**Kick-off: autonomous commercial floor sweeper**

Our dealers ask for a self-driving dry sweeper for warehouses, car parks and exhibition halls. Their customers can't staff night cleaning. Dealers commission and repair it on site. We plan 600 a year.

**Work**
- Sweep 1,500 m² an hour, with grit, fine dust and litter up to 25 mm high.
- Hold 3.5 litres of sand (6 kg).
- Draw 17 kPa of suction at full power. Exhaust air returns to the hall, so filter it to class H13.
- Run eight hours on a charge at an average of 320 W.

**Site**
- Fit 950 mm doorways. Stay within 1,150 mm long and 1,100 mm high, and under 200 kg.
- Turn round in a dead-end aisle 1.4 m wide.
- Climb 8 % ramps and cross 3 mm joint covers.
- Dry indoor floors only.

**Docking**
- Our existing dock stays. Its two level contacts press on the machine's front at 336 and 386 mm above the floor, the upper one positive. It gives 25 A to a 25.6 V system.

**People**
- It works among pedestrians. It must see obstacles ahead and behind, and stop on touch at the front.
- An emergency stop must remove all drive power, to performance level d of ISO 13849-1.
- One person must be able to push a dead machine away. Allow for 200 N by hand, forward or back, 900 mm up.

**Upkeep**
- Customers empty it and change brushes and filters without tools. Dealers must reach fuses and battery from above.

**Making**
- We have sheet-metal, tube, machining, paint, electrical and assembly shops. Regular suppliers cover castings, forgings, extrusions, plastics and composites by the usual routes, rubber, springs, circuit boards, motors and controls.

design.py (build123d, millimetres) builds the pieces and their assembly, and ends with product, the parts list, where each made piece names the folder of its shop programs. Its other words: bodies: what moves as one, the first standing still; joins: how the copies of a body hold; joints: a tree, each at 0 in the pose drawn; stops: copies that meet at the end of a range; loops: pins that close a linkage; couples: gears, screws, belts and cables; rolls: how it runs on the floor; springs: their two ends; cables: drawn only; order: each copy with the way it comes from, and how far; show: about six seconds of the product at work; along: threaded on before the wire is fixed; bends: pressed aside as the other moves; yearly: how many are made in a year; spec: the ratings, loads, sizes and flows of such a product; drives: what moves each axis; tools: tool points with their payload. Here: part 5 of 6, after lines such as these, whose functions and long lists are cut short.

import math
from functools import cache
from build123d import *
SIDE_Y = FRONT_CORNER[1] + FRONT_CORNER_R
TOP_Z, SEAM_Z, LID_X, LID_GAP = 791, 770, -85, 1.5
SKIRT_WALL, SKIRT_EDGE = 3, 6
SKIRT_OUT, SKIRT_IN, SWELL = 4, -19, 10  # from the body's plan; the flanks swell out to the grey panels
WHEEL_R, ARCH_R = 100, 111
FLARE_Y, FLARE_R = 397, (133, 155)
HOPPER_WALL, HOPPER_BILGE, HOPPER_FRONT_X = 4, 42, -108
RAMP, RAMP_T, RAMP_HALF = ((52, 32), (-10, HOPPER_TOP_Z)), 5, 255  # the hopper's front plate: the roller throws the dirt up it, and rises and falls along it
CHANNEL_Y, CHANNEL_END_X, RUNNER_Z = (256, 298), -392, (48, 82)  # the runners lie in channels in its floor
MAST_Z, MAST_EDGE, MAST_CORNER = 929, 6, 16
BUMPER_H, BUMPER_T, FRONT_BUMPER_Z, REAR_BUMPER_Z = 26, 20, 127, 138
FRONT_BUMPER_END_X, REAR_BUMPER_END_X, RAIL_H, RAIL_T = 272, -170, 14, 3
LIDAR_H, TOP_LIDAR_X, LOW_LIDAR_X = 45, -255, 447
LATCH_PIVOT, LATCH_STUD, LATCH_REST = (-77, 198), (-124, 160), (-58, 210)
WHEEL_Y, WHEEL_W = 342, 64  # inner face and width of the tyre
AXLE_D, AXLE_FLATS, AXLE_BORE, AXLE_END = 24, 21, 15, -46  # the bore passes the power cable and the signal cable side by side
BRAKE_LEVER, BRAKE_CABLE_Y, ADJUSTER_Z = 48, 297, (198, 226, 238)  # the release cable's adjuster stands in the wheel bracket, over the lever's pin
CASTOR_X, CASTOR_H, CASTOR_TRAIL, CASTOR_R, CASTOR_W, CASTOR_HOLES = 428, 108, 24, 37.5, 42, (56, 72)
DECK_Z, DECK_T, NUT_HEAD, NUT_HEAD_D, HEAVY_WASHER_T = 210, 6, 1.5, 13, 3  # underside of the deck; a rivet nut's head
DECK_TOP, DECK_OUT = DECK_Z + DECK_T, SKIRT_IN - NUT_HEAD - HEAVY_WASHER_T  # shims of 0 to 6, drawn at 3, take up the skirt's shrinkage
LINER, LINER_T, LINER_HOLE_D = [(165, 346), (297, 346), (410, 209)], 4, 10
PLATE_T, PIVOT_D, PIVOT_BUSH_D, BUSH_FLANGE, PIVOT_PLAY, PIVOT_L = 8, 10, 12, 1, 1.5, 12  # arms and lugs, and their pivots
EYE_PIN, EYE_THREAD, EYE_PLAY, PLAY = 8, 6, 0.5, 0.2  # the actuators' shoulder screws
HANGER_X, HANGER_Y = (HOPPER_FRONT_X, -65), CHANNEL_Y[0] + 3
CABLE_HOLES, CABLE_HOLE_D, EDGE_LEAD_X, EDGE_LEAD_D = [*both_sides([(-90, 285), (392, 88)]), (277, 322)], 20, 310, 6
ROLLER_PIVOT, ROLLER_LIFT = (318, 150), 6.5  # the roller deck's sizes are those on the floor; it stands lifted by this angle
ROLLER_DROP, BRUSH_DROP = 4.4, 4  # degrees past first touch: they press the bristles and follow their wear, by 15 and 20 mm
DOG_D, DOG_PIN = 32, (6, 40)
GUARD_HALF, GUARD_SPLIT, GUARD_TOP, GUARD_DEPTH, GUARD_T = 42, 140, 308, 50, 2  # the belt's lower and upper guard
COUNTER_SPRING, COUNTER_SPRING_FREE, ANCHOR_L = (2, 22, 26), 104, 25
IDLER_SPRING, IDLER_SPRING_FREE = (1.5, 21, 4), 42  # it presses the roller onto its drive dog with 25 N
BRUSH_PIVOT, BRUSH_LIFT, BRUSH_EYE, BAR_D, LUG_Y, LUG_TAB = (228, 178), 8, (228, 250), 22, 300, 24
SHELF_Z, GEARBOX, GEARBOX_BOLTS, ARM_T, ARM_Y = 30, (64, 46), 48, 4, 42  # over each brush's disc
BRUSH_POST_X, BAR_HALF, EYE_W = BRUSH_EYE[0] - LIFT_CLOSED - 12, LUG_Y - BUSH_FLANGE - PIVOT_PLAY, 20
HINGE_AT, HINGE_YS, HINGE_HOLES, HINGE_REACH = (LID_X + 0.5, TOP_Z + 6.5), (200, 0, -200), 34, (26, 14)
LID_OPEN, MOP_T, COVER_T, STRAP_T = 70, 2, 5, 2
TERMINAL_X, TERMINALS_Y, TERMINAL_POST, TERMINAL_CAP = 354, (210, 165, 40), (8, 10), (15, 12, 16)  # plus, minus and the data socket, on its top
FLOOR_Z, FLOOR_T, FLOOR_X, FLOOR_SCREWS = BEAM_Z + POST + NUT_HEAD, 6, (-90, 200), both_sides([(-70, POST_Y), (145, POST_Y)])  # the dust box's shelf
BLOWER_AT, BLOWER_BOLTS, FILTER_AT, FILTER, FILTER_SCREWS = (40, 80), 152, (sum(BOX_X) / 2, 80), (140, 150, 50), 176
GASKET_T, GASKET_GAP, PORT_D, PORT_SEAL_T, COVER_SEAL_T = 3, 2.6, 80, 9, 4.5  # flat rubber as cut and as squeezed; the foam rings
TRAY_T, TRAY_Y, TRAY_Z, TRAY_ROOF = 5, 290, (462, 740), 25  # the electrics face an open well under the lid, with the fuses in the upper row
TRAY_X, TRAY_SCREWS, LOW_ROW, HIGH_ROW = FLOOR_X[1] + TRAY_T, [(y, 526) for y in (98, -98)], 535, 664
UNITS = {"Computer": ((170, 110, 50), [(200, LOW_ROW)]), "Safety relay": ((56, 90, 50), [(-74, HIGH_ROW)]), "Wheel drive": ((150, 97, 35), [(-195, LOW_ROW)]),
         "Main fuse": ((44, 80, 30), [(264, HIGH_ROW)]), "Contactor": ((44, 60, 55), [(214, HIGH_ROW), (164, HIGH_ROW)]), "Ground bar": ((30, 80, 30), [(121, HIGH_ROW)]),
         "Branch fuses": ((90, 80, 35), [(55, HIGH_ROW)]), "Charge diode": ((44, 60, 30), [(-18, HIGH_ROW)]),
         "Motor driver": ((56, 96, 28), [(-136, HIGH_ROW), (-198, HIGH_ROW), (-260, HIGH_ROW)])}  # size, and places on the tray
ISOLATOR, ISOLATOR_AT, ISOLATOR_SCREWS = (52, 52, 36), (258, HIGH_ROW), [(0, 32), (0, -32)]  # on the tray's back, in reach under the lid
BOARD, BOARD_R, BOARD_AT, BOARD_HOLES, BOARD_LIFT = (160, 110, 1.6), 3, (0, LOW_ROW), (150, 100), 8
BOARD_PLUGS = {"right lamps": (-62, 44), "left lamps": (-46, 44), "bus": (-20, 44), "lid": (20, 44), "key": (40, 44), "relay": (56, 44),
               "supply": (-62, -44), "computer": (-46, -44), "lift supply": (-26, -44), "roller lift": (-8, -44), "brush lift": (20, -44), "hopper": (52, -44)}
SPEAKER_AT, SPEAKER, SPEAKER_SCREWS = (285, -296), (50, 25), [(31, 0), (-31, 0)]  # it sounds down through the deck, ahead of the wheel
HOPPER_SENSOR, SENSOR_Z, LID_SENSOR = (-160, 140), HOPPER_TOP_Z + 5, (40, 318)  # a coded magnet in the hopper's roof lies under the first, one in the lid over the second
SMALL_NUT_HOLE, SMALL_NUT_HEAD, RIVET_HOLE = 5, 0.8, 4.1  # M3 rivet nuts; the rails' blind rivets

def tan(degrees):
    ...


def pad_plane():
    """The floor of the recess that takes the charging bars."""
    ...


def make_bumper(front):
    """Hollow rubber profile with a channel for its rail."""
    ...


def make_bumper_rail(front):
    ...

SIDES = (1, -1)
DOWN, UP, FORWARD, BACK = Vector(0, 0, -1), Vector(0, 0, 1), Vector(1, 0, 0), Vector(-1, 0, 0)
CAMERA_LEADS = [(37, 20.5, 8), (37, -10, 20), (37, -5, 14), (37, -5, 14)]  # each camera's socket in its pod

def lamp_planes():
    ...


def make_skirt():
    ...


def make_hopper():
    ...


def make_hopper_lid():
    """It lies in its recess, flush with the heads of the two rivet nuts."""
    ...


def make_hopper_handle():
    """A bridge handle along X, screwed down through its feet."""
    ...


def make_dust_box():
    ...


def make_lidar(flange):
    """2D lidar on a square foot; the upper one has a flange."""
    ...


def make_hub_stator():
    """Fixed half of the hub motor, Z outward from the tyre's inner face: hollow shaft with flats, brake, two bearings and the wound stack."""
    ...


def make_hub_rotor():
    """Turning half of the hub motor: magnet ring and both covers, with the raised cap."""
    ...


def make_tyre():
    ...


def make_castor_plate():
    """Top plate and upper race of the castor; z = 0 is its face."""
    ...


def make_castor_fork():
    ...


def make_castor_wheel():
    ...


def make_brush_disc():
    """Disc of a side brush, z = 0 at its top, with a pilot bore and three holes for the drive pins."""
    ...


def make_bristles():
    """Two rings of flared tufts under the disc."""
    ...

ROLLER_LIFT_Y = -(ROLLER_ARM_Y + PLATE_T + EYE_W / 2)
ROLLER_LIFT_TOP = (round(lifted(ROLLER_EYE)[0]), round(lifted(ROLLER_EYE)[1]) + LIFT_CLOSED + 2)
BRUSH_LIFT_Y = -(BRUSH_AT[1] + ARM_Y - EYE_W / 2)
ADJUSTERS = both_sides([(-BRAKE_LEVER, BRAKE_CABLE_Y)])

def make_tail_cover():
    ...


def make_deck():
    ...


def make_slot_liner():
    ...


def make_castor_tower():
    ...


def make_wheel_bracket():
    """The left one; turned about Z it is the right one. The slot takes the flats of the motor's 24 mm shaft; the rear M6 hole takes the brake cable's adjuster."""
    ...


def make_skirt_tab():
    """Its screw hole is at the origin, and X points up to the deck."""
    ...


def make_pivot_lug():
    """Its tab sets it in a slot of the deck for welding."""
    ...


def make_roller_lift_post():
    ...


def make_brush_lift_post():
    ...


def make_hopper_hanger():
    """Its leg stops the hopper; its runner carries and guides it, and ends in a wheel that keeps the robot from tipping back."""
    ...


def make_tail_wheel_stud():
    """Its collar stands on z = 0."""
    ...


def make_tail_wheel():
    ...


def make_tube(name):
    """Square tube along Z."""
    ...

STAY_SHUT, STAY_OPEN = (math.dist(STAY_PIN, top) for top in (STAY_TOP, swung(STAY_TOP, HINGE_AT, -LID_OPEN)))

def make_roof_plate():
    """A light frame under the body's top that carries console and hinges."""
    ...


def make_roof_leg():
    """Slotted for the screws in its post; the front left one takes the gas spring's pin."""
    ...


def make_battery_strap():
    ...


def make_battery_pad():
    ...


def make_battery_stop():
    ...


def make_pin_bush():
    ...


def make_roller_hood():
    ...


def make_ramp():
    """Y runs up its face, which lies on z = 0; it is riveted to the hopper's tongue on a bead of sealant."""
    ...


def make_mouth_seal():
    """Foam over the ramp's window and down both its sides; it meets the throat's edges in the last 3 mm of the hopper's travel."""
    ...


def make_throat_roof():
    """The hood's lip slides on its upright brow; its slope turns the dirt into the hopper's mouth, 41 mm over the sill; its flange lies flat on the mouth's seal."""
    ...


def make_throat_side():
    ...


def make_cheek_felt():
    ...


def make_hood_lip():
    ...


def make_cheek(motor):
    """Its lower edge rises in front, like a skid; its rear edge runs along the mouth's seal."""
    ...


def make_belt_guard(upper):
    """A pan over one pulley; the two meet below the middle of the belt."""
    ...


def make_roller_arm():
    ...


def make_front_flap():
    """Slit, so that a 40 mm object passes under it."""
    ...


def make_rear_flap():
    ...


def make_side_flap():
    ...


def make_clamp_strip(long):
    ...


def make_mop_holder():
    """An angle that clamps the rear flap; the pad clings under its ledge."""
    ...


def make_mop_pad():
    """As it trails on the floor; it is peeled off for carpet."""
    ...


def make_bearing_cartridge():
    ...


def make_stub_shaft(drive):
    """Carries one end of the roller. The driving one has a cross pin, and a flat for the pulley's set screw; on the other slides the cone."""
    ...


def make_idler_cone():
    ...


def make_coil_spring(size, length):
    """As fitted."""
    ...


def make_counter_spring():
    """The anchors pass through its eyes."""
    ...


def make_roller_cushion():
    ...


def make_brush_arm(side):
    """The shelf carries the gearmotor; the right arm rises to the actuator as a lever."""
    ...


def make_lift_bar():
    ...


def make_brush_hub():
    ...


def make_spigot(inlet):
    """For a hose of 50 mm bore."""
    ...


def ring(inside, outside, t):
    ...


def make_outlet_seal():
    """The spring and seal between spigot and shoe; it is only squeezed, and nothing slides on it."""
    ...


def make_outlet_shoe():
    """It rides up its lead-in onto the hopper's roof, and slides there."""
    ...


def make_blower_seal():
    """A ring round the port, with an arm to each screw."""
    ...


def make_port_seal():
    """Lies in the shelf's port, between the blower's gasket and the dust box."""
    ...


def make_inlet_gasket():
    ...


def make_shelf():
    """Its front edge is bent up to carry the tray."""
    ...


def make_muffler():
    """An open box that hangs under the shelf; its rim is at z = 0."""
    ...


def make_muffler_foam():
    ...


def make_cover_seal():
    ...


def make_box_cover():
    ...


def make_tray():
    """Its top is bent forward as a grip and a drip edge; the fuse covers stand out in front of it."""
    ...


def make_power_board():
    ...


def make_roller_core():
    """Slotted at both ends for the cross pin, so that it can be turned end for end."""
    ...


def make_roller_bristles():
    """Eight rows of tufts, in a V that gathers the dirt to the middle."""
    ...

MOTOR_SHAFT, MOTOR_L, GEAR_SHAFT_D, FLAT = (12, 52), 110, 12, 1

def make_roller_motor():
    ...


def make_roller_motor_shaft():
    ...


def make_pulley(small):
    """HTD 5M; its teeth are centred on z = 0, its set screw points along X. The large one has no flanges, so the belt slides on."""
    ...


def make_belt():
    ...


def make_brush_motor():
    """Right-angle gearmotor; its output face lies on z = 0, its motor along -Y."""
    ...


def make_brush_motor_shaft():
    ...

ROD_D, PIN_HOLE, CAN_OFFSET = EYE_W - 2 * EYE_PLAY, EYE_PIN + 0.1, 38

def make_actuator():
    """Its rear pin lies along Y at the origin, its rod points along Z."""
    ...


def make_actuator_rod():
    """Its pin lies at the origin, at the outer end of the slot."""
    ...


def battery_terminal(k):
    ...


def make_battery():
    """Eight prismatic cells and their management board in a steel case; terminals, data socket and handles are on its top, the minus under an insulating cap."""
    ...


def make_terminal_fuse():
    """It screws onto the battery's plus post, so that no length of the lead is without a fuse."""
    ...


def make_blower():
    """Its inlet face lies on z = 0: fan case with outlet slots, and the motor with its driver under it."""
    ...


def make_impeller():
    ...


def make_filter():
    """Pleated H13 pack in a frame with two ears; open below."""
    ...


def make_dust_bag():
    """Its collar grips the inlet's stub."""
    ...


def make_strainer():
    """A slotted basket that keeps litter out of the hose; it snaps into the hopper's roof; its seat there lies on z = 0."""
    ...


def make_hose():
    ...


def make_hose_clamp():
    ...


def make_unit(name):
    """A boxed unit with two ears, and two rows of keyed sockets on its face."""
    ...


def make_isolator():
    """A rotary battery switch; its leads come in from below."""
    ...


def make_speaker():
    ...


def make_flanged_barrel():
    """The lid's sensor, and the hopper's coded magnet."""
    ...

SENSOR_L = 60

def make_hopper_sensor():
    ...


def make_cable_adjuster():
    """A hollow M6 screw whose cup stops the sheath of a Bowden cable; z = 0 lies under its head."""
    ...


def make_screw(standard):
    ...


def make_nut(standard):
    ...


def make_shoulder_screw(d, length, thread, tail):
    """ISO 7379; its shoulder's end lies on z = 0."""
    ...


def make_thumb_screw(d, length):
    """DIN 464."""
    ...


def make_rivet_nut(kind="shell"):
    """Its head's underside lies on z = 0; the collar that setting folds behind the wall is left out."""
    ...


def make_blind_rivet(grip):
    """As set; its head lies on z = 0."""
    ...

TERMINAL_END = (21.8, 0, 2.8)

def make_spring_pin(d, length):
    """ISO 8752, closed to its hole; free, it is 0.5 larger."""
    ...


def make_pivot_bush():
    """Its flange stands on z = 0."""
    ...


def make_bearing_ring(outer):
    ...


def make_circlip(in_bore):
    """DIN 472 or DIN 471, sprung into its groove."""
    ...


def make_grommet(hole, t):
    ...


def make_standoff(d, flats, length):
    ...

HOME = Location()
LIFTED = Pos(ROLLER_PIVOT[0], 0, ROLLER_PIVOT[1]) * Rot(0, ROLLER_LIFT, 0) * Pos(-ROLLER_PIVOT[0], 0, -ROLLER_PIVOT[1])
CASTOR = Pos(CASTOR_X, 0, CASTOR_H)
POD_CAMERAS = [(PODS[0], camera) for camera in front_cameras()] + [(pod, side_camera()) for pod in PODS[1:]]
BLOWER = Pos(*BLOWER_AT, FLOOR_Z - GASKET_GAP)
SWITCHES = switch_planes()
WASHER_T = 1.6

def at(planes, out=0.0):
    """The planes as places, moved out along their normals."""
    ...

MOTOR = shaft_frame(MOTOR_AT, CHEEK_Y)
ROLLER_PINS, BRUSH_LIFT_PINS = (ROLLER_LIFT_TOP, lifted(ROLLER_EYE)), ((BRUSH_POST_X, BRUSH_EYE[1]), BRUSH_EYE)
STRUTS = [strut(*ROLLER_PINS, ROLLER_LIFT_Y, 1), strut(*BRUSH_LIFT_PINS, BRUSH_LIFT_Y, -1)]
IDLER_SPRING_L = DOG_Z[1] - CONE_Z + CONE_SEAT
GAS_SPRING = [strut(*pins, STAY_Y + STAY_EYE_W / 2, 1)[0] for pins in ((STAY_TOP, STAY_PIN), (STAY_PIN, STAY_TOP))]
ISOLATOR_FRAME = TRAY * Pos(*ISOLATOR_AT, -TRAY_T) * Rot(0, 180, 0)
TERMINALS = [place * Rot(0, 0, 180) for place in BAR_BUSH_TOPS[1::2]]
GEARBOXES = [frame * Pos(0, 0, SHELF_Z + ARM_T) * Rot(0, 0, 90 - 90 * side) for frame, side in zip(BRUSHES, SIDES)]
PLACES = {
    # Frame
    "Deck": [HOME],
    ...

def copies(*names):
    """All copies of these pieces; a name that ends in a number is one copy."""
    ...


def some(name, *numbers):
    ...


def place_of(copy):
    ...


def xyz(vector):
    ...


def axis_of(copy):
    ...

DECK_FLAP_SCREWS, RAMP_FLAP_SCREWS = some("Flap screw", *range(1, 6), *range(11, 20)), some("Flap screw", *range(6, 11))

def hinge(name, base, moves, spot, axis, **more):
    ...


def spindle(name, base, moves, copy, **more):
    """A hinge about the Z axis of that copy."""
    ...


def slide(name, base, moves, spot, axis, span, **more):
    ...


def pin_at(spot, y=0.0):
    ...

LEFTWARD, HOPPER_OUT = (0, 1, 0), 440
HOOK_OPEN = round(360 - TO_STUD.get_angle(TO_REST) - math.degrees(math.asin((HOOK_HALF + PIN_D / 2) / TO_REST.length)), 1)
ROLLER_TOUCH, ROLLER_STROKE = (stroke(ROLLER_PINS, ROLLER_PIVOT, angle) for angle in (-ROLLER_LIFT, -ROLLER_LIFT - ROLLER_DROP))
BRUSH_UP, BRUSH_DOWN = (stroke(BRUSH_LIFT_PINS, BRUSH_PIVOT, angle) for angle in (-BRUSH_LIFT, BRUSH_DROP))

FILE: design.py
JOINTS = [
    hinge("left wheel", "chassis", "left wheel", (0, WHEEL_Y, WHEEL_R), LEFTWARD),
    hinge("right wheel", "chassis", "right wheel", (0, -WHEEL_Y, WHEEL_R), LEFTWARD),
    spindle("castor swivel", "chassis", "castor fork", "Castor fork-1"),
    hinge("castor wheel", "castor fork", "castor wheel", (CASTOR_X - CASTOR_TRAIL, 0, CASTOR_R), LEFTWARD),
    spindle("left tail wheel", "chassis", "left tail wheel", "Tail wheel-1"),
    spindle("right tail wheel", "chassis", "right tail wheel", "Tail wheel-2"),
    hinge("brush lift", "chassis", "brush carrier", pin_at(BRUSH_PIVOT), LEFTWARD, range=[-BRUSH_LIFT, BRUSH_DROP]),
    hinge("brush actuator swing", "chassis", "brush actuator", pin_at(BRUSH_LIFT_PINS[0], BRUSH_LIFT_Y), LEFTWARD),
    slide("brush actuator", "brush actuator", "brush rod", STRUTS[1][1].position, axis_of("Actuator rod-2"), [BRUSH_UP, BRUSH_DOWN]),
    spindle("left brush", "brush carrier", "left brush", "Brush hub-1"),
    spindle("right brush", "brush carrier", "right brush", "Brush hub-2"),
    hinge("roller lift", "chassis", "roller deck", pin_at(ROLLER_PIVOT), LEFTWARD, range=[-ROLLER_LIFT - ROLLER_DROP, 0]),
    hinge("roller actuator swing", "chassis", "roller actuator", pin_at(ROLLER_LIFT_TOP, ROLLER_LIFT_Y), LEFTWARD),
    slide("roller actuator", "roller actuator", "roller rod", STRUTS[0][1].position, axis_of("Actuator rod-1"), [0, ROLLER_STROKE]),
    spindle("roller", "roller deck", "roller", "Roller core-1"),
    spindle("roller rotor", "roller deck", "roller rotor", "Roller motor shaft-1"),
    spindle("blower", "chassis", "impeller", "Impeller-1"),
    hinge("lid", "chassis", "lid", pin_at(HINGE_AT), (0, -1, 0), range=[0, LID_OPEN], holds_by=["Gas spring-1", "Gas spring rod-1"]),
    hinge("gas spring swing", "lid", "gas spring", GAS_SPRING[0].position, LEFTWARD),
    slide("gas spring", "gas spring", "gas spring rod", GAS_SPRING[1].position, axis_of("Gas spring-1"), [0, round(STAY_OPEN - STAY_SHUT, 1)], holds_by=["Gas spring-1", "Gas spring rod-1"]),
    hinge("left hook", "chassis", "left hook", pin_at(LATCH_PIVOT, FLARE_Y), LEFTWARD, range=[0, HOOK_OPEN], holds_by=["Wave washer-1", "Latch hook-1"]),
    hinge("right hook", "chassis", "right hook", pin_at(LATCH_PIVOT, -FLARE_Y), LEFTWARD, range=[0, HOOK_OPEN], holds_by=["Wave washer-2", "Latch hook-2"]),
    slide("hopper", "chassis", "hopper", (HANGER_X[0], 0, RUNNER_Z[1]), BACK, [0, HOPPER_OUT], comes_out=True, after={"left hook": HOOK_OPEN, "right hook": HOOK_OPEN}),
    slide("stop button", "chassis", "stop head", SWITCHES[0].origin, -SWITCHES[0].z_dir, [0, 5], holds_by=["Stop button-1", "Stop head-1"]),
]


# ---------------------------------------------------------------- order of assembly
def put(way, travel, *names):
    return [{"put": copies(*names), "from": xyz(way), "travel": travel}]


def along(moves, *names):
    return [{"put": copies(*names), "path": [xyz(move) for move in moves]}]


def insert(*names, travel=40, way=1, then=None):
    """Puts each copy in along its own Z axis; those that share a direction go together."""
    batches = {}
    for copy in copies(*names):
        batches.setdefault(tuple(xyz(axis_of(copy) * way)), []).append(copy)
    return [step for direction, batch in batches.items() for step in (along([Vector(direction) * travel, then], *batch) if then else put(direction, travel, *batch))]


def by_hatch(*names, travel):
    """Brings each copy in through the openings behind the grey panels."""
    steps = []
    for copy in copies(*names):
        start = place_of(copy).position + axis_of(copy) * travel
        steps += along([axis_of(copy) * travel, (-220 - start.X, max(-280, min(280, start.Y)) - start.Y, 0), (0, 0, 450 - start.Z)], copy)
    return steps


def first(*names):
    return [{"put": copies(*names)}]


def group(name, steps, way, travel):
    return [{"group": name, "steps": steps}, {"put": ["@" + name], "from": xyz(way), "travel": travel}]


def outward(side):
    return 0, side, 0


def roller_end(k):
    """A cartridge with its bearings and stub, and on that the drive dog or the sprung cone."""
    stub, way = ("Drive stub-1", "Idler stub-1")[k - 1], outward(SIDES[k - 1])
    bearings = [step for n in (2 * k - 1, 2 * k) for step in put(way, 60, f"Bearing outer ring-{n}", f"Bearing inner ring-{n}")]
    dog = insert("Roller cushion", way=-1) + insert("Cross pin", travel=50) if k == 1 else insert("Idler spring", way=-1, travel=50) + insert("Idler cone", way=-1) + insert("Shaft circlip-3")
    steps = first(stub) + put(way, 70, f"Bearing cartridge-{k}") + bearings + put(way, 50, f"Bore circlip-{k}") + put(way, 50, f"Shaft circlip-{k}") + dog
    return group(f"roller end {k}", steps, way, 70) + insert(*some("Cartridge screw", *range(3 * k - 2, 3 * k + 1)))


def brush_drive(k):
    pins = some("Drive pin", *range(3 * k - 2, 3 * k + 1))
    return (insert(f"Brush motor-{k}", f"Brush motor shaft-{k}") + insert(*some("Gearbox screw", *range(4 * k - 3, 4 * k + 1)))
            + group(f"brush hub {k}", first(f"Brush hub-{k}") + insert(*pins), -axis_of(f"Brush hub-{k}"), 30) + insert(f"Hub set screw-{k}"))


def pod(k):
    shell, bracket, cameras = ("Front pod-1", "Front camera bracket-1", (2, 1)) if k == 1 else (f"Side pod-{k - 1}", f"Side camera bracket-{k - 1}", (k + 1,))
    eyes = first(bracket) + [step for n in cameras for step in insert(f"Camera-{n}", travel=10) + insert(*some("Camera screw", 2 * n - 1, 2 * n), travel=12)]
    steps = first(shell) + group(f"cameras {k}", eyes, -axis_of(shell), 60) + insert(*some("Camera bracket screw", 2 * k - 1, 2 * k))
    return group(f"pod {k}", steps, axis_of(shell), 30) + insert(*some("Pod screw", *range(4 * k - 3, 4 * k + 1)), travel=110)


def side_cover(k, name):
    studs = some("Panel stud", 2 * k - 1, 2 * k)
    lights = [group(f"{name.lower()} {kind} light", first(f"{name} {kind} light") + put(outward(-SIDES[k - 1]), 90, f"{name} {kind} lamp"), outward(SIDES[k - 1]), 90) for kind in ("long", "short")]
    return (lights[0] + lights[1]
            + group(f"{name.lower()} panel", first(f"{name} panel") + insert(*studs, way=-1), axis_of(studs[0]), 40))


ORDER = [
    # the welded frame
    *first("Deck"), *put(DOWN, 30, "Castor tower", "Skirt tab", "Pivot lug", "Hopper hanger", "Throat roof"), *put(DOWN, 140, "Throat side"),
    *put(UP, 80, "Slot liner", "Roller lift post", "Brush lift post", "Battery stop"), *put(UP, 80, "Post", "Prop tube"), *put(UP, 40, "Beam"),
    *insert("Frame nut"), *put(BACK, 280, "Tail cover"), *insert("Tail screw"), *insert("Tail wheel stud", "Tail wheel"), *put(outward(1), 8, "Cheek felt-1"), *put(outward(-1), 8, "Cheek felt-2"),
    # wheels
    *put(DOWN, 40, "Wheel bracket"), *insert("Bracket bolt"), *insert("Hub stator", "Hub rotor", "Tyre", travel=60), *insert("Axle nut-1", "Axle nut-3"), *insert("Axle nut-2", "Axle nut-4"),
    *[step for k in (1, 2) for step in group(f"adjuster {k}", first(f"Cable adjuster-{k}") + put(DOWN, 25, f"Adjuster nut-{k}"), UP, 80)],
    *insert("Liner grommet", travel=10), *put(UP, 60, "Lower lidar"), *insert("Lower lidar screw"), *put(DOWN, 30, "Castor plate", "Castor fork", "Castor wheel"), *insert("Castor bolt"),
    # side brush carrier
    *insert("Pivot bush-3", "Pivot bush-4"),
    *group("brush carrier", first("Lift bar") + put(outward(1), 40, "Left brush arm") + put(outward(-1), 40, "Right brush arm") + brush_drive(1) + brush_drive(2), DOWN, 180),
    *insert("Pivot screw-3", "Pivot screw-4"), *put(UP, 60, "Actuator-2", "Actuator rod-2"), *insert("Actuator pin-3", "Actuator pin-4", travel=100), *insert("Lever nut", travel=10),
    # roller deck
    *along([(-37, 0, 3), (0, 0, 190)], "Actuator-1", "Actuator rod-1"), *insert("Actuator pin-1"),
    *group("roller deck", [
        *first("Roller hood"), *put((1, 0, 1), 30, "Roller arm"), *put(outward(1), 20, "Motor cheek"), *put(outward(-1), 20, "Idler cheek"),
        *insert("Pivot bush-1", "Pivot bush-2"), *put(UP, 40, "Counter spring"), *insert("Spring anchor-2", travel=45, then=UP * 60),
        *insert("Front flap", "Hood lip"), *insert("Long clamp strip"), *[step for k in (1, 2) for part in ("Side flap", "Short clamp strip") for step in put(outward(-SIDES[k - 1]), 20, f"{part}-{k}")],
        *insert(*DECK_FLAP_SCREWS), *put(BACK, 200, "Roller core", "Roller bristles"), *roller_end(1), *roller_end(2), *insert("Roller pulley"), *insert("Roller set screw", travel=20),
    ], DOWN, 340),
    *insert("Pivot screw-1", "Pivot screw-2"), *insert("Pivot nut", travel=20), *insert("Actuator pin-2"),
    {"group": "roller motor", "steps": first("Roller motor", "Roller motor shaft") + insert("Motor pulley") + insert("Motor set screw")}, {"put": ["@roller motor"], "path": [[0, -56, 0], [0, 0, 120]]},
    *insert("Motor washer", travel=10), *insert("Motor screw", travel=15), *insert("Spring anchor-1", travel=45, then=UP * 200),
    {"put": ["Belt-1"], "in_place": "wound"},  # with the motor slid down, it goes over the small pulley and slides onto the large one
    *insert("Guard spacer", travel=50), *put(-Plane(LIFTED).z_dir, 170, "Belt guard"), *put(Plane(LIFTED).z_dir, 170, "Upper belt guard"), *insert("Guard screw", travel=15),
    # air path
    *insert("Grommet"), *insert("Speaker"), *insert("Speaker screw"),
    *put(DOWN, 50, "Outlet spigot"), *insert("Outlet screw", travel=120), *put(DOWN, 20, "Outlet seal"), *put(DOWN, 50, "Outlet shoe"), *put(UP, 50, "Hopper sensor"), *insert("Sensor nut-1", "Sensor nut-2"),
    *group("blower shelf", [
        *first("Shelf"), *put(DOWN, 20, "Blower seal"), *put(DOWN, 20, "Blower", "Impeller"), *insert("Blower washer"), *insert("Blower screw"),
        *group("muffler", first("Muffler") + put(UP, 150, "Muffler foam"), DOWN, 150), *insert("Muffler washer"), *insert("Muffler screw"),
    ], UP, 160), *insert("Shelf screw"), *put(UP, 20, "Port seal"),
    *group("dust box", first("Dust box") + insert("Cover nut") + insert("Inlet gasket") + insert("Inlet spigot") + insert("Inlet washer", travel=110, then=UP * 200) + insert("Inlet screw", travel=110, then=UP * 200), UP, 80), *insert("Large washer"), *insert("Box screw"),
    {"put": ["Hose-1"], "in_place": "threaded"}, {"put": copies("Hose clamp"), "in_place": "opened"},  # the hose is bent onto its spigots by hand
    # shells
    *group("skirt", [*first("Skirt"), *insert("Skirt nut"), *insert(*some("Latch nut", 1, 2, 5, 6)), *put(FORWARD, 240, "Front rail"), *insert("Front rail rivet"), *put(FORWARD, 260, "Front bumper")], UP, 750),
    *put(UP, 60, *some("Skirt shim", *range(1, 7))), *put(DOWN, 90, "Skirt shim-7", "Skirt shim-8"),
    *[step for name in ("Skirt washer", "Skirt screw") for step in insert(*some(name, *range(1, 7)), travel=70, then=(0, 0, 110)) + insert(*some(name, 7, 8), travel=32)],
    *group("body", [
        *first("Body"), *insert("Panel nut"), *insert("Sonar"), *insert("Sonar nut", travel=100), *group("upper bar", first("Charging bar-1") + insert("Bar stud-1", "Bar stud-2"), pad_plane().z_dir, 30),
        *group("lower bar", first("Charging bar-2") + insert("Bar stud-3", "Bar stud-4"), pad_plane().z_dir, 30), *insert("Bar cushion", travel=130), *insert("Bar bush", travel=130), *insert("Ring terminal", travel=130),
        *insert("Bar washer", travel=130), *insert("Bar nut", travel=130), *pod(1), *pod(2), *pod(3), *insert("Peg sleeve", "Stud sleeve", travel=100),
        *group("console", [*first("Console"), *insert("Console nut", "Small console nut"), *insert("Upper lidar"), *insert("Upper lidar screw"), *insert("Screen"), *insert("Screen screw")], UP, 30),
        *by_hatch("Console spacer", "Heavy washer-1", "Heavy washer-2", "Console screw-5", "Console screw-6", travel=42),
        *group("roof frame", first("Roof plate") + put(DOWN, 20, "Roof leg"), DOWN, 520), *insert(*some("Console screw", 1, 2, 3, 4), travel=520),
        *insert("Stop button", "Stop head", travel=60), *insert("Key switch", "Brake release", travel=60), *insert("Switch nut", travel=50), *insert("Lid sensor"), *insert("Sensor nut-3", then=(0, -200, 0)),
    ], UP, 520), *by_hatch(*some("Heavy washer", *range(3, 7)), travel=70), *insert("Body screw", travel=520), *insert("Leg washer", travel=160), *insert("Leg screw", travel=160),
    # battery and electrics go in through the opening under the lid, and the harness is plugged in there
    *put(UP, 600, "Battery"), *group("strap", first("Battery strap") + put(DOWN, 20, "Battery pad"), UP, 600), *insert("Strap screw", travel=600), *insert("Terminal fuse", travel=350),
    {"group": "tray", "steps": [*first("Tray"), *insert(*UNITS), *insert("Unit screw"), *insert("Isolator"), *insert("Isolator screw"), *insert("Standoff"), *insert("Power board"), *insert("Board screw")]},
    {"put": ["@tray"], "path": [[4, 0, 0], [0, 0, 340]]}, *insert("Tray screw", travel=120, then=UP * 280),
    # consumables, lid and hopper
    *put(UP, 300, "Air filter"), *insert("Filter thumb screw"), *along([(20, 0, 0), (0, 0, 300)], "Dust bag"),
    *group("box cover", first("Box cover") + put(DOWN, 20, "Cover seal") + put(DOWN, 20, "Cover spacer"), UP, 90), *insert("Cover thumb screw"),
    *group("lid", [*first("Lid"), *insert("Lid nut"), *insert("Lid magnet"), *put(BACK, 20, "Fixed leaf", "Moving leaf"), *insert("Lid screw", travel=22), *put(DOWN, 20, "Stay bracket"), *insert("Stay bracket screw"),
                   *put(outward(1), 20, "Gas spring", "Gas spring rod"), *insert("Stay screw-2"), *insert("Stay nut", travel=15)], axis_of("Gas spring rod-1"), 560),
    *insert("Hinge screw"), *insert("Stay screw-1", travel=170), *side_cover(1, "Left"), *side_cover(2, "Right"), *insert("Panel washer"), *insert("Panel screw"),
    *insert("Brush disc", "Bristles", way=-1, travel=20), *insert("Brush thumb screw"),
    *group("hopper", [
        *first("Hopper"), *insert("Latch nut-3", "Latch nut-4", "Roof nut"), *insert("Strainer", travel=70), *insert("Hopper magnet"), *along([DOWN * 30, BACK * 150, UP * 60], "Sensor nut-4"),
        *insert("Hopper handle"), *insert("Handle screw"), *insert("Hopper lid"), *insert("Hatch washer"), *insert("Hatch thumb screw"),
        *group("ramp", [*first("Ramp"), *insert("Rear flap"), *insert("Mop holder"), *insert(*RAMP_FLAP_SCREWS)], -axis_of("Ramp-1"), 60), *insert("Ramp rivet"), *insert("Mouth seal", way=-1), *put(axis_of("Ramp-1"), 60, "Mop pad"),
        *put(BACK, 330, "Rear rail"), *insert("Rear rail rivet"), *put(BACK, 350, "Rear bumper"),
    ], BACK, 570),
    *put(outward(1), 20, "Latch hook-1"), *put(outward(-1), 20, "Latch hook-2"), *insert("Wave washer"), *insert("Pin bush"), *insert("Latch screw"),
]


# ---------------------------------------------------------------- harness
def lead(d, colour, *corners, moves=None, moving=1):
    """A cable through corners that are rounded to 3.5 diameters; its last points may ride on a body that moves."""
    points, through = [Vector(c) for c in corners], []
    for k, (a, b) in enumerate(zip(points, points[1:])):
        way = (b - a).normalized()
        trims = [0 if n in (0, len(points) - 1) else 3.5 * d * tan((points[n] - points[n - 1]).get_angle(points[n + 1] - points[n]) / 2) for n in (k, k + 1)]
        spare = (b - a).length - sum(trims)
        stops = [a + way * trims[0], b - way * trims[1]] if spare > 1 else [a + (b - a) * (trims[0] / sum(trims))]
        through += [["chassis", [round(v, 1) for v in stop], xyz(way)] for stop in stops]
    for point in through[-moving:] if moves else []:
        point[0] = moves
    return {"d": d, "finish": f"{colour} rubber", "through": through}


def socket(name, column=0, row=1, copy=0):
    """The floor of a socket in a unit on the tray."""
    (width, height, depth), places = UNITS[name]
    y, z = places[copy]
    return Vector(TRAY_X + depth - 5, y + 26 * (column - (max(1, width // 28) - 1) / 2), z + row * (height - 24) / 2)


def plug(name):
    u, v = BOARD_PLUGS[name]
    return Vector(TRAY_X + BOARD_LIFT + BOARD[2] + 1, BOARD_AT[0] + u, BOARD_AT[1] + v)


def run(start, out, y, z):
    """From a socket to a layer that lies out from the tray, and across to a lane at y and z."""
    return start, (TRAY_X + out, start.Y, start.Z), (TRAY_X + out, y, z)


def link(d, colour, a, b, out):
    return lead(d, colour, *run(a, out, b.Y, b.Z), b)


def into(place, spot, back):
    """The last two corners of a cable that ends on a spot of a piece, coming from back."""
    end = (place * Pos(spot)).position
    return (place * Pos(Vector(spot) + back)).position, end


LANE, LOOP_X, NOSE_LANE_X = TRAY_Y + 12, 45, CABLE_HOLES[1][0]  # leads go aft along both flanks; those for the nose turn there, and pass round the battery


def service_loop(start, out, side, k):
    """The k-th lead of a side's loop: aft from the tray, down, and forward again to the nose's corner."""
    y, x, high, low = side * (LANE + 8 * (k % 3)), LOOP_X - 8 * (k // 3), 580 + 8 * (k // 3), 450 - 8 * (k // 3)
    return *run(start, out, y, high), (x, y, high), (x, y, low), (NOSE_LANE_X, y, low)


def wheel_leads(k):
    """The three phases, and beside them encoder, thermistor and brake."""
    side, (x, y), end, leads = SIDES[k], CABLE_HOLES[0], WHEEL_Y + AXLE_END + 6, []
    for d, colour, row, shift, z in ((8.5, "orange", -1, -3, 478), (5.5, "grey", 1, 4.5, 490)):
        way = [(-20, LANE, z), (x + shift, y, z), (x + shift, y, WHEEL_R + shift), (0, end - 38, WHEEL_R + shift), (0, end, WHEEL_R + shift)]
        leads.append(lead(d, colour, *run(socket("Wheel drive", 4 - 4 * k, row), 84 + 8 * row, side * LANE, z), *[(u, side * v, w) for u, v, w in way]))
    return leads


def brake_cables(k):
    """A Bowden cable: its sheath runs from the release grip to the adjuster in the wheel bracket, its wire on to the lever of the hub's brake."""
    (x, y), cup = ADJUSTERS[k], ADJUSTER_Z[2] - 8
    corner, end = into(PLACES["Brake release"][0], (-4 * SIDES[k], -3, -47), (0, 0, -50))
    return [lead(5, "grey", end, corner, (corner.X, y, 400), (x, y, 400), (x, y, cup)), lead(1.5, "grey", (x, y, cup), (x, y, WHEEL_R + 4))]


def brush_lead(k):
    side, (x, y) = SIDES[k], CABLE_HOLES[1]
    corner, end = into(GEARBOXES[k], (0, -GEARBOX[0] / 2 - 90, 30), (0, -30, 0))
    way = [(x, side * y, 430), (x, side * y, 188), (430, side * y, 188), (430, side * y, corner.Z)]
    return lead(4.5, "black", *service_loop(socket("Motor driver", 1, -1, k), 128, side, 0), *way, corner, end, moves="brush carrier", moving=2)


def camera_lead(k):
    corner, end = into(POD_CAMERAS[k][0], CAMERA_LEADS[k], (0, 0, -75))
    if k < 2:
        return lead(3.5, "black", *service_loop(socket("Computer", k), 106 + 4 * k, SIDES[k], 1), (NOSE_LANE_X, SIDES[k] * 100, 520), corner, end)
    y = math.copysign(LANE - 4, corner.Y)
    return lead(3.5, "black", *run(socket("Computer", k), 82 + 2 * k, y, corner.Z), (corner.X, y, corner.Z), end)


def sonar_lead(k):
    start = socket("Computer", k // 2, -1) + (0, 8 * (k % 2) - 4, 0)
    corner, end = into(PLACES["Sonar"][k], (0, 0, -20), (0, 0, -45))
    if k < 4:
        return lead(3, "grey", *service_loop(start, 118 + 3 * k, SIDES[k // 2], 2 + k % 2), (NOSE_LANE_X, end.Y, end.Z), end)
    y = math.copysign(LANE, end.Y)
    return lead(3, "grey", *run(start, 103, y, 560), (corner.X, y, 560), corner, end)


def lamp_leads(k):
    """Three cores to the long strip of one side, and on from it to the short one."""
    long, short = at(lamp_planes()[2 * k:2 * k + 2])
    corner, end = into(long, (0, 2, 0.2), (0, 0, -45))
    return [lead(3, "white", *run(plug(("left lamps", "right lamps")[k]), 80, corner.Y, corner.Z), corner, end),
            lead(3, "white", *into(long, (0, -2, 0.2), (0, 0, -30))[::-1], *into(short, (0, 0, 0.2), (0, 0, -30)))]


def switch_lead(start, place, out, z, rise=0):
    corner, end = into(place, (0, rise, -47), (0, 0, -35))
    return lead(5, "yellow", *run(start, out, LANE, z), (corner.X + 70, LANE, z), (corner.X, corner.Y, z), corner, end)


def actuator_lead(k):
    """Five cores: the motor and its potentiometer."""
    corner, end = into(STRUTS[k][0], (-CAN_OFFSET, 0, 14), (0, 0, -45))
    z = 502 + 8 * k
    way = [(-50, -LANE, z), (-50, -LANE, 420), (-50, -180, 420), (corner.X, corner.Y, 420)] if k == 0 else [(-20, -LANE, z), (-20, corner.Y, corner.Z)]
    return lead(4.5, "black", *run(plug(("roller lift", "brush lift")[k]), 96 + 5 * k, -LANE, z), *way, end, moves=("roller actuator", "brush actuator")[k])


def bar_lead(k, start, colour):
    corner, end = into(TERMINALS[k], TERMINAL_END, (35, 0, 0))
    return lead(6, colour, *service_loop(start, 124 - 8 * k, -1, 4 + k), (425 - 8 * k, corner.Y, 440), corner, end)


def blower_lead(k, d, colour, start):
    """Through a slot of the muffler."""
    x, y, z, aft = BLOWER_AT[0] + 20 * k - 10, BLOWER_AT[1], 325 - 10 * k, -34 + 8 * k
    return lead(d, colour, *run(start, 114 + 5 * k, LANE + 10, 500 + 8 * k), (aft, LANE + 10, 500 + 8 * k), (aft, LANE + 10, z), (aft, y, z), (x, y, z), (x, y, FLOOR_Z - GASKET_GAP - 118))


def speaker_lead(k):
    x, y = SPEAKER_AT[0] - 4 * k, SPEAKER_AT[1]
    *loop, (_, lane, z) = service_loop(socket("Computer", 3, -1) + (0, 4 * k - 8, 0), 122 + 3 * k, -1, 6 + k)
    return lead(2, ("red", "black")[k], *loop, (x, lane, z), (x, y, 320), (x, y, DECK_TOP + SPEAKER[1]))


def mast_lead(k, colour, x, *ends):
    z = 672 + 10 * k
    return lead(4, colour, *run(socket("Computer", 5) + (0, 5 - 10 * k, 0), 92 + 5 * k, LANE + 10, z), (-140 - 10 * k, LANE + 10, z), (-140 - 10 * k, 100, z), (x, 0, 720), *ends)


def battery_lead(d, colour, start, k):
    """Down onto the battery's top."""
    end = BATTERY_POSTS[k]
    return lead(d, colour, start, (end.X, start.Y, start.Z), end + UP * 50, end)


FUSE, GROUND, DRIVES = socket("Main fuse"), socket("Ground bar"), socket("Contactor", 0, 1, 1)
BATTERY_POSTS = [battery_terminal(k).offset(DECK_TOP + TERMINAL_CAP[2]).origin for k in range(3)]
ISOLATOR_STUDS = [(ISOLATOR_FRAME * Pos(u, -ISOLATOR[1] / 2, 24)).position for u in (-14, 10)]
ROLLER_LEAD_END = into(MOTOR, (0, 0, -MOTOR_L), (0, 0, -40))
SCREEN_LEAD_END = into(PLACES["Screen"][0], (0, 0, 0), (0, 0, -35))
EDGE_HOLE, ROUND_TRAY = CABLE_HOLES[-1], TRAY_Y + 42  # the isolator's leads pass round the tray's left edge

# Rails:   25.6 V from the battery through its terminal fuse, the isolator and the 100 A main fuse; its minus ends on the ground bar.
#          25.6 V behind both contactors, which lie in series: wheel drive (2 x 30 A peak) and, through the branch fuses, roller driver (17 A),
#          two brush drivers (5 A), blower (16 A) and the power board's two bridges (2 x 2 A).
#          25 A from the charging bars through the charge diode and the 40 A branch: the bars are dead off the dock, and a flat battery charges with all else off.
#          On the power board, behind the 7.5 A branch: 25.6 V for the computer with all that it feeds (2.8 A) and, through the key, for safety relay and coils (0.6 A);
#          12 V 5 A for lamps, lid and hopper sensors and logic (1.3 A); 5 V 0.5 A for its logic and the potentiometers.
# Motors:  each hub motor has two cables to the wheel drive: 3 x 2.5 mm2 for its phases (6 A/mm2 at 15 A), and a screened one for encoder, thermistor and brake;
#          brush and roller motors, with Hall sensors, on the three motor drivers; the blower has its own driver; all four share one RS485 line;
#          the actuators hang on the power board's two bridges, which stop them where their potentiometers say; their end switches are set to the ends of the lifts' ranges.
# Sensors: lidars, cameras and sonars (5 V) and screen (12 V) on the computer's own supplies; lid sensor and hopper switch on the power board.
#          The battery's management board counts the charge, and tells it to the computer over an RS485 lead, with current and temperature.
# Stop:    the key switch starts converter, computer and safety relay. Each of the relay's two stop channels runs through a contact of the stop button and one of the
#          brake release in series; the safety edge has an input of its own. The relay feeds each contactor's coil from an output of its own and checks their mirror contacts.
#          All eight drives then lose power and the brakes fall in, whatever the controllers do, while the computer stays on.
#          For pushing, the grip in the tail lifts both brakes without any power while it is squeezed, and its open contacts keep all drives off;
#          once it has sprung back, the computer waits for a start on the screen.
# Service: fuses and sockets are reached from above with the lid open. Every lead but the battery's leaves the tray aft along a flank and is first tied 300 mm on, so the tray, with its
#          two screws out, is lifted and laid on the dust box with the harness plugged in. The battery then loses its strap, and lifts straight out by its handles.
CABLES = [
    lead(9, "red", BATTERY_POSTS[0], BATTERY_POSTS[0] + UP * 60, (TERMINAL_X - 50, ROUND_TRAY, 535), (ISOLATOR_STUDS[0].X, ROUND_TRAY, 535), ISOLATOR_STUDS[0] + DOWN * 90, ISOLATOR_STUDS[0]),
    lead(9, "red", *run(socket("Main fuse", 0, -1), 70, ROUND_TRAY, 556), (ISOLATOR_STUDS[1].X, ROUND_TRAY, 556), ISOLATOR_STUDS[1] + DOWN * 75, ISOLATOR_STUDS[1]),
    battery_lead(9, "black", socket("Ground bar", 0, -1), 1), battery_lead(4, "grey", socket("Computer", 0) + (0, -6, 0), 2),
    link(7, "red", FUSE, socket("Contactor", 0, -1), 84), link(7, "red", socket("Contactor"), socket("Contactor", 0, -1, 1), 84),
    bar_lead(0, socket("Charge diode", 0, -1), "red"), link(6, "red", socket("Charge diode"), FUSE + (0, 6, 0), 106), bar_lead(1, GROUND + (0, -5, 0), "black"),
    link(7, "red", DRIVES, socket("Wheel drive", 1, -1), 98), link(7, "black", GROUND + (0, 5, 0), socket("Wheel drive", 2, -1), 70),
    link(7, "red", DRIVES + (0, -6, 0), socket("Branch fuses", 0, -1), 84), link(7, "black", GROUND, socket("Branch fuses", 1, -1), 62),
    *[link(6, "black", socket("Branch fuses", k), socket("Motor driver", 0, 1, k), 62 + 7 * k) for k in range(3)],
    link(3, "grey", socket("Computer", 4, -1) + (0, 6, 0), socket("Motor driver", 1), 74),
    *[link(3, "grey", socket("Motor driver", 1, 1, k) + (0, 5, 0), socket("Motor driver", 1, 1, k + 1), 43) for k in (0, 1)],
    blower_lead(0, 6, "black", socket("Branch fuses", 2, -1)), blower_lead(1, 3, "grey", socket("Motor driver", 0, -1, 2)),
    link(4, "red", FUSE + (0, -6, 0), plug("supply"), 93), link(4, "black", GROUND + (0, 0, 4), plug("supply") + (0, 5, 0), 66),
    link(5, "black", socket("Branch fuses", 1) + (0, 6, 0), plug("lift supply"), 56),
    link(5, "black", plug("computer"), socket("Computer", 5, -1), 83), link(4, "grey", plug("bus"), socket("Computer", 4, -1), 77),
    link(4, "grey", socket("Computer", 3, -1) + (0, 5, 0), socket("Wheel drive", 2), 105), *[speaker_lead(k) for k in (0, 1)],
    link(4, "yellow", plug("relay"), socket("Safety relay", 1), 66), *[link(4, "yellow", socket("Safety relay", 1, -1) + (0, 10 * k - 5, 0), socket("Contactor", 0, 1, k) + (0, 7, 0), 111 + 5 * k) for k in (0, 1)],
    *[cable for k in (0, 1) for cable in (*wheel_leads(k), *brake_cables(k), brush_lead(k), actuator_lead(k), *lamp_leads(k))],

    lead(7, "black", *run(socket("Motor driver", 1, -1, 2), 131, LANE + 10, 518), (-62, LANE + 10, 518), (-62, LANE + 10, 330), (-62, ROLLER_LEAD_END[0].Y, 290), (20, ROLLER_LEAD_END[0].Y, 245), *ROLLER_LEAD_END, moves="roller deck", moving=2),
    *[camera_lead(k) for k in range(4)], *[sonar_lead(k) for k in range(6)],
    switch_lead(socket("Safety relay", 0) + (0, 5, 0), PLACES["Stop button"][0], 100, 630), switch_lead(plug("key"), PLACES["Key switch"][0], 89, 642),
    switch_lead(socket("Safety relay", 0) + (0, -5, 0), PLACES["Brake release"][0], 94, 618, 5),
    lead(4, "grey", *service_loop(socket("Computer", 4), 113, 1, 4), (NOSE_LANE_X, 0, 420), (NOSE_LANE_X, 0, DECK_TOP + 9), (LOW_LIDAR_X - 23, 0, DECK_TOP + 9)),
    mast_lead(0, "grey", TOP_LIDAR_X, (TOP_LIDAR_X, 0, MAST_Z + SMALL_NUT_HEAD)), mast_lead(1, "black", -265, (-265, 0, SCREEN_LEAD_END[0].Z), *SCREEN_LEAD_END),
    lead(3, "grey", *run(plug("lid"), 86, LID_SENSOR[1], 692), (*LID_SENSOR, 692), (*LID_SENSOR, SEAM_Z - 24)),
    lead(3, "grey", *run(plug("hopper"), 108, LANE, 545), (HOPPER_SENSOR[0], LANE, 545), (*HOPPER_SENSOR, 400), (*HOPPER_SENSOR, SENSOR_Z + SENSOR_L)),
    lead(3, "yellow", *service_loop(socket("Safety relay", 0, -1), 134, 1, 6)[:-1], (EDGE_HOLE[0], LANE, 434), (EDGE_HOLE[0], LANE, 272), (*EDGE_HOLE, 245), (*EDGE_HOLE, 175), (EDGE_LEAD_X, EDGE_HOLE[1], FRONT_BUMPER_Z), (EDGE_LEAD_X, SIDE_Y + SKIRT_OUT + 9, FRONT_BUMPER_Z)),
]

if __name__ == "__main__":
    assembly = Compound(children=[
        HOME * make_deck(),  # Deck-1
        HOME * make_castor_tower(),  # Castor tower-1
        HOME * make_slot_liner(),  # Slot liner-1
        *[place * make_skirt_tab() for place in PLACES["Skirt tab"]],  # Skirt tab
        *[place * make_pivot_lug() for place in PLACES["Pivot lug"]],  # Pivot lug
        *[place * make_roller_lift_post() for place in PLACES["Roller lift post"]],  # Roller lift post
        *[place * make_brush_lift_post() for place in PLACES["Brush lift post"]],  # Brush lift post
        *[place * make_hopper_hanger() for place in PLACES["Hopper hanger"]],  # Hopper hanger
        *[place * make_throat_roof() for place in PLACES["Throat roof"]],  # Throat roof
        *[place * make_throat_side() for place in PLACES["Throat side"]],  # Throat side
        *[place * make_cheek_felt() for place in PLACES["Cheek felt"]],  # Cheek felt
        *[place * make_tube("Post") for place in PLACES["Post"]],  # Post
        *[place * make_tube("Prop tube") for place in PLACES["Prop tube"]],  # Prop tube
        *[place * make_tube("Beam") for place in PLACES["Beam"]],  # Beam
        *[place * make_roof_plate() for place in PLACES["Roof plate"]],  # Roof plate
        *[place * make_roof_leg() for place in PLACES["Roof leg"]],  # Roof leg
        *[place * ring(6.4, 18, WASHER_T) for place in PLACES["Leg washer"]],  # Leg washer
        *[place * make_screw("ISO7380 M6x25") for place in PLACES["Leg screw"]],  # Leg screw
        *[place * make_battery_stop() for place in PLACES["Battery stop"]],  # Battery stop
        *[place * make_rivet_nut("tube") for place in PLACES["Frame nut"]],  # Frame nut
        *[place * make_tail_cover() for place in PLACES["Tail cover"]],  # Tail cover
        *[place * make_screw("ISO7380 M4x8") for place in PLACES["Tail screw"]],  # Tail screw
        *[place * make_wheel_bracket() for place in PLACES["Wheel bracket"]],  # Wheel bracket
        *[place * make_screw("ISO4762 M8x14") for place in PLACES["Bracket bolt"]],  # Bracket bolt
        *[place * make_hub_stator() for place in PLACES["Hub stator"]],  # Hub stator
        *[place * make_hub_rotor() for place in PLACES["Hub rotor"]],  # Hub rotor
        *[place * make_tyre() for place in PLACES["Tyre"]],  # Tyre
        *[place * make_nut("ISO4035 M24x1.5") for place in PLACES["Axle nut"]],  # Axle nut
        *[place * make_cable_adjuster() for place in PLACES["Cable adjuster"]],  # Cable adjuster
        *[place * make_nut("ISO4035 M6") for place in PLACES["Adjuster nut"]],  # Adjuster nut
        CASTOR * make_castor_plate(),  # Castor plate-1
        CASTOR * make_castor_fork(),  # Castor fork-1
        *[place * make_castor_wheel() for place in PLACES["Castor wheel"]],  # Castor wheel
        *[place * make_screw("ISO7380 M8x12") for place in PLACES["Castor bolt"]],  # Castor bolt
        *[place * make_tail_wheel_stud() for place in PLACES["Tail wheel stud"]],  # Tail wheel stud
        *[place * make_tail_wheel() for place in PLACES["Tail wheel"]],  # Tail wheel
        *[place * make_lift_bar() for place in PLACES["Lift bar"]],  # Lift bar
        *[place * make_brush_arm(1) for place in PLACES["Left brush arm"]],  # Left brush arm
        *[place * make_brush_arm(-1) for place in PLACES["Right brush arm"]],  # Right brush arm
        *[place * make_brush_motor() for place in PLACES["Brush motor"]],  # Brush motor
        *[place * make_brush_motor_shaft() for place in PLACES["Brush motor shaft"]],  # Brush motor shaft
        *[place * make_screw("ISO7380 M5x12") for place in PLACES["Gearbox screw"]],  # Gearbox screw
        *[place * make_brush_hub() for place in PLACES["Brush hub"]],  # Brush hub
        *[place * make_spring_pin(6, 12) for place in PLACES["Drive pin"]],  # Drive pin
        *[place * make_screw("ISO4026 M5x10") for place in PLACES["Hub set screw"]],  # Hub set screw
        *[place * make_brush_disc() for place in PLACES["Brush disc"]],  # Brush disc
        *[place * make_bristles() for place in PLACES["Bristles"]],  # Bristles
        *[place * make_thumb_screw(8, 20) for place in PLACES["Brush thumb screw"]],  # Brush thumb screw
        LIFTED * make_roller_hood(),  # Roller hood-1
        *[place * make_cheek(True) for place in PLACES["Motor cheek"]],  # Motor cheek
        *[place * make_cheek(False) for place in PLACES["Idler cheek"]],  # Idler cheek
        *[place * make_roller_arm() for place in PLACES["Roller arm"]],  # Roller arm
        *[place * make_front_flap() for place in PLACES["Front flap"]],  # Front flap
        *[place * make_hood_lip() for place in PLACES["Hood lip"]],  # Hood lip
        *[place * make_side_flap() for place in PLACES["Side flap"]],  # Side flap
        *[place * make_clamp_strip(True) for place in PLACES["Long clamp strip"]],  # Long clamp strip
        *[place * make_clamp_strip(False) for place in PLACES["Short clamp strip"]],  # Short clamp strip
        *[place * make_screw("ISO7380 M4x10") for place in PLACES["Flap screw"]],  # Flap screw
        *[place * make_bearing_cartridge() for place in PLACES["Bearing cartridge"]],  # Bearing cartridge
        *[place * make_screw("ISO4762 M4x10") for place in PLACES["Cartridge screw"]],  # Cartridge screw
        *[place * make_bearing_ring(True) for place in PLACES["Bearing outer ring"]],  # Bearing outer ring
        *[place * make_bearing_ring(False) for place in PLACES["Bearing inner ring"]],  # Bearing inner ring
        *[place * make_circlip(True) for place in PLACES["Bore circlip"]],  # Bore circlip
        *[place * make_circlip(False) for place in PLACES["Shaft circlip"]],  # Shaft circlip
        *[place * make_stub_shaft(True) for place in PLACES["Drive stub"]],  # Drive stub
        *[place * make_stub_shaft(False) for place in PLACES["Idler stub"]],  # Idler stub
        *[place * make_spring_pin(*DOG_PIN) for place in PLACES["Cross pin"]],  # Cross pin
        *[place * make_idler_cone() for place in PLACES["Idler cone"]],  # Idler cone
        *[place * make_coil_spring(IDLER_SPRING, IDLER_SPRING_L) for place in PLACES["Idler spring"]],  # Idler spring
        *[place * make_roller_cushion() for place in PLACES["Roller cushion"]],  # Roller cushion
        *[place * make_roller_core() for place in PLACES["Roller core"]],  # Roller core
        *[place * make_roller_bristles() for place in PLACES["Roller bristles"]],  # Roller bristles
        *[place * make_pulley(False) for place in PLACES["Roller pulley"]],  # Roller pulley
        *[place * make_pulley(True) for place in PLACES["Motor pulley"]],  # Motor pulley
        *[place * make_screw("ISO4026 M5x10") for place in PLACES["Roller set screw"]],  # Roller set screw
        *[place * make_screw("ISO4026 M5x8") for place in PLACES["Motor set screw"]],  # Motor set screw
        *[place * make_belt() for place in PLACES["Belt"]],  # Belt
        MOTOR * make_roller_motor(),  # Roller motor-1
        MOTOR * make_roller_motor_shaft(),  # Roller motor shaft-1
        *[place * ring(5.3, 10, 1) for place in PLACES["Motor washer"]],  # Motor washer
        *[place * make_screw("ISO4762 M5x14") for place in PLACES["Motor screw"]],  # Motor screw
        *[place * make_standoff(4, 7, GUARD_DEPTH) for place in PLACES["Guard spacer"]],  # Guard spacer
        LIFTED * make_belt_guard(False),  # Belt guard-1
        LIFTED * make_belt_guard(True),  # Upper belt guard-1
        *[place * make_screw("ISO7380 M4x8") for place in PLACES["Guard screw"]],  # Guard screw
        *[place * make_pivot_bush() for place in PLACES["Pivot bush"]],  # Pivot bush
        *[place * make_shoulder_screw(PIVOT_D, PIVOT_L, 8, 13) for place in PLACES["Pivot screw"]],  # Pivot screw
        *[place * make_nut("ISO4035 M8") for place in PLACES["Pivot nut"]],  # Pivot nut
        *[place * make_actuator() for place in PLACES["Actuator"]],  # Actuator
        *[place * make_actuator_rod() for place in PLACES["Actuator rod"]],  # Actuator rod
        *[place * make_shoulder_screw(EYE_PIN, EYE_W, EYE_THREAD, 11) for place in PLACES["Actuator pin"]],  # Actuator pin
        *[place * make_nut("ISO7040 M6") for place in PLACES["Lever nut"]],  # Lever nut
        *[place * make_shoulder_screw(EYE_PIN, ANCHOR_L, EYE_THREAD, 11) for place in PLACES["Spring anchor"]],  # Spring anchor
        *[place * make_counter_spring() for place in PLACES["Counter spring"]],  # Counter spring
        *[place * make_spigot(False) for place in PLACES["Outlet spigot"]],  # Outlet spigot
        *[place * make_screw("ISO7380 M4x16") for place in PLACES["Outlet screw"]],  # Outlet screw
        *[place * make_outlet_seal() for place in PLACES["Outlet seal"]],  # Outlet seal
        *[place * make_outlet_shoe() for place in PLACES["Outlet shoe"]],  # Outlet shoe
        HOME * make_hose(),  # Hose-1
        *[place * make_hose_clamp() for place in PLACES["Hose clamp"]],  # Hose clamp
        *[place * make_shelf() for place in PLACES["Shelf"]],  # Shelf
        *[place * make_screw("ISO7380 M6x25") for place in PLACES["Shelf screw"]],  # Shelf screw
        *[place * make_blower_seal() for place in PLACES["Blower seal"]],  # Blower seal
        *[place * make_port_seal() for place in PLACES["Port seal"]],  # Port seal
        BLOWER * make_blower(),  # Blower-1
        BLOWER * make_impeller(),  # Impeller-1
        *[place * ring(5.3, 10, 1) for place in PLACES["Blower washer"]],  # Blower washer
        *[place * make_screw("ISO7380 M5x14") for place in PLACES["Blower screw"]],  # Blower screw
        *[place * make_muffler() for place in PLACES["Muffler"]],  # Muffler
        *[place * make_muffler_foam() for place in PLACES["Muffler foam"]],  # Muffler foam
        *[place * ring(4.3, 9, 0.8) for place in PLACES["Muffler washer"]],  # Muffler washer
        *[place * make_screw("ISO7380 M4x8") for place in PLACES["Muffler screw"]],  # Muffler screw
        HOME * make_dust_box(),  # Dust box-1
        *[place * make_screw("ISO7380 M6x14") for place in PLACES["Box screw"]],  # Box screw
        *[place * make_inlet_gasket() for place in PLACES["Inlet gasket"]],  # Inlet gasket
        *[place * make_spigot(True) for place in PLACES["Inlet spigot"]],  # Inlet spigot
        *[place * ring(4.3, 9, 0.8) for place in PLACES["Inlet washer"]],  # Inlet washer
        *[place * make_screw("ISO7380 M4x16") for place in PLACES["Inlet screw"]],  # Inlet screw
        HOME * make_dust_bag(),  # Dust bag-1
        *[place * make_filter() for place in PLACES["Air filter"]],  # Air filter
        *[place * make_thumb_screw(6, 20) for place in PLACES["Filter thumb screw"]],  # Filter thumb screw
        *[place * make_cover_seal() for place in PLACES["Cover seal"]],  # Cover seal
        *[place * make_box_cover() for place in PLACES["Box cover"]],  # Box cover
        *[place * make_rivet_nut() for place in PLACES["Cover nut"]],  # Cover nut
        *[place * ring(6.4, 12, WASHER_T) for place in PLACES["Cover spacer"]],  # Cover spacer
        *[place * make_thumb_screw(6, 25) for place in PLACES["Cover thumb screw"]],  # Cover thumb screw
        *[place * make_battery() for place in PLACES["Battery"]],  # Battery
        *[place * make_battery_pad() for place in PLACES["Battery pad"]],  # Battery pad
        *[place * make_terminal_fuse() for place in PLACES["Terminal fuse"]],  # Terminal fuse
        HOME * make_battery_strap(),  # Battery strap-1
        *[place * make_screw("ISO7380 M6x10") for place in PLACES["Strap screw"]],  # Strap screw
        *[place * make_tray() for place in PLACES["Tray"]],  # Tray
        *[place * make_screw("ISO7380 M8x12") for place in PLACES["Tray screw"]],  # Tray screw
        *[place * make_unit("Computer") for place in PLACES["Computer"]],  # Computer
        *[place * make_unit("Safety relay") for place in PLACES["Safety relay"]],  # Safety relay
        *[place * make_unit("Wheel drive") for place in PLACES["Wheel drive"]],  # Wheel drive
        *[place * make_unit("Motor driver") for place in PLACES["Motor driver"]],  # Motor driver
        *[place * make_unit("Contactor") for place in PLACES["Contactor"]],  # Contactor
        *[place * make_unit("Main fuse") for place in PLACES["Main fuse"]],  # Main fuse
        *[place * make_unit("Ground bar") for place in PLACES["Ground bar"]],  # Ground bar
        *[place * make_unit("Branch fuses") for place in PLACES["Branch fuses"]],  # Branch fuses
        *[place * make_unit("Charge diode") for place in PLACES["Charge diode"]],  # Charge diode
        *[place * make_screw("ISO7380 M4x8") for place in PLACES["Unit screw"]],  # Unit screw
        *[place * make_isolator() for place in PLACES["Isolator"]],  # Isolator
        *[place * make_screw("ISO7380 M4x6") for place in PLACES["Isolator screw"]],  # Isolator screw
        *[place * make_power_board() for place in PLACES["Power board"]],  # Power board
        *[place * make_standoff(3, 5.5, BOARD_LIFT) for place in PLACES["Standoff"]],  # Standoff
        *[place * make_screw("ISO7380 M3x6") for place in PLACES["Board screw"]],  # Board screw
        *[place * make_speaker() for place in PLACES["Speaker"]],  # Speaker
        *[place * make_screw("ISO7380 M4x8") for place in PLACES["Speaker screw"]],  # Speaker screw
        *[place * make_grommet(LINER_HOLE_D, LINER_T) for place in PLACES["Liner grommet"]],  # Liner grommet
        *[place * make_grommet(CABLE_HOLE_D, DECK_T) for place in PLACES["Grommet"]],  # Grommet
        *[place * make_lidar(False) for place in PLACES["Lower lidar"]],  # Lower lidar
        *[place * make_screw("ISO7380 M3x12") for place in PLACES["Lower lidar screw"]],  # Lower lidar screw
        *[place * make_hopper_sensor() for place in PLACES["Hopper sensor"]],  # Hopper sensor
        *[place * make_nut("ISO4035 M12x1") for place in PLACES["Sensor nut"]],  # Sensor nut
        HOME * make_skirt(),  # Skirt-1
        *[place * make_rivet_nut() for place in PLACES["Skirt nut"]],  # Skirt nut
        *[place * ring(6.4, 24, HEAVY_WASHER_T) for place in PLACES["Skirt shim"]],  # Skirt shim
        *[place * ring(6.4, 24, HEAVY_WASHER_T) for place in PLACES["Skirt washer"]],  # Skirt washer
        *[place * make_screw("ISO7380 M6x30") for place in PLACES["Skirt screw"]],  # Skirt screw
        HOME * make_hopper(),  # Hopper-1
        *[place * make_hopper_lid() for place in PLACES["Hopper lid"]],  # Hopper lid
        *[place * make_rivet_nut() for place in PLACES["Roof nut"]],  # Roof nut
        *[place * ring(6.4, 18, WASHER_T) for place in PLACES["Hatch washer"]],  # Hatch washer
        *[place * make_thumb_screw(6, 20) for place in PLACES["Hatch thumb screw"]],  # Hatch thumb screw
        *[place * make_hopper_handle() for place in PLACES["Hopper handle"]],  # Hopper handle
        *[place * make_screw("ISO7380 M6x25") for place in PLACES["Handle screw"]],  # Handle screw
        *[place * make_flanged_barrel() for place in PLACES["Hopper magnet"]],  # Hopper magnet
        *[place * make_strainer() for place in PLACES["Strainer"]],  # Strainer
        *[place * make_ramp() for place in PLACES["Ramp"]],  # Ramp
        *[place * make_blind_rivet(RAMP_T + HOPPER_WALL) for place in PLACES["Ramp rivet"]],  # Ramp rivet
        *[place * make_mouth_seal() for place in PLACES["Mouth seal"]],  # Mouth seal
        *[place * make_rear_flap() for place in PLACES["Rear flap"]],  # Rear flap
        *[place * make_mop_holder() for place in PLACES["Mop holder"]],  # Mop holder
        *[place * make_mop_pad() for place in PLACES["Mop pad"]],  # Mop pad
        *[place * make_bumper_rail(True) for place in PLACES["Front rail"]],  # Front rail
        *[place * make_bumper_rail(False) for place in PLACES["Rear rail"]],  # Rear rail
        *[place * make_blind_rivet(RAIL_T + SKIRT_WALL) for place in PLACES["Front rail rivet"]],  # Front rail rivet
        *[place * make_blind_rivet(RAIL_T + HOPPER_WALL) for place in PLACES["Rear rail rivet"]],  # Rear rail rivet
        *[place * make_bumper(True) for place in PLACES["Front bumper"]],  # Front bumper
        *[place * make_bumper(False) for place in PLACES["Rear bumper"]],  # Rear bumper
        *[place * make_rivet_nut() for place in PLACES["Latch nut"]],  # Latch nut
        *[place * make_pin_bush() for place in PLACES["Pin bush"]],  # Pin bush
        *[place * make_screw("ISO7380 M6x25") for place in PLACES["Latch screw"]],  # Latch screw
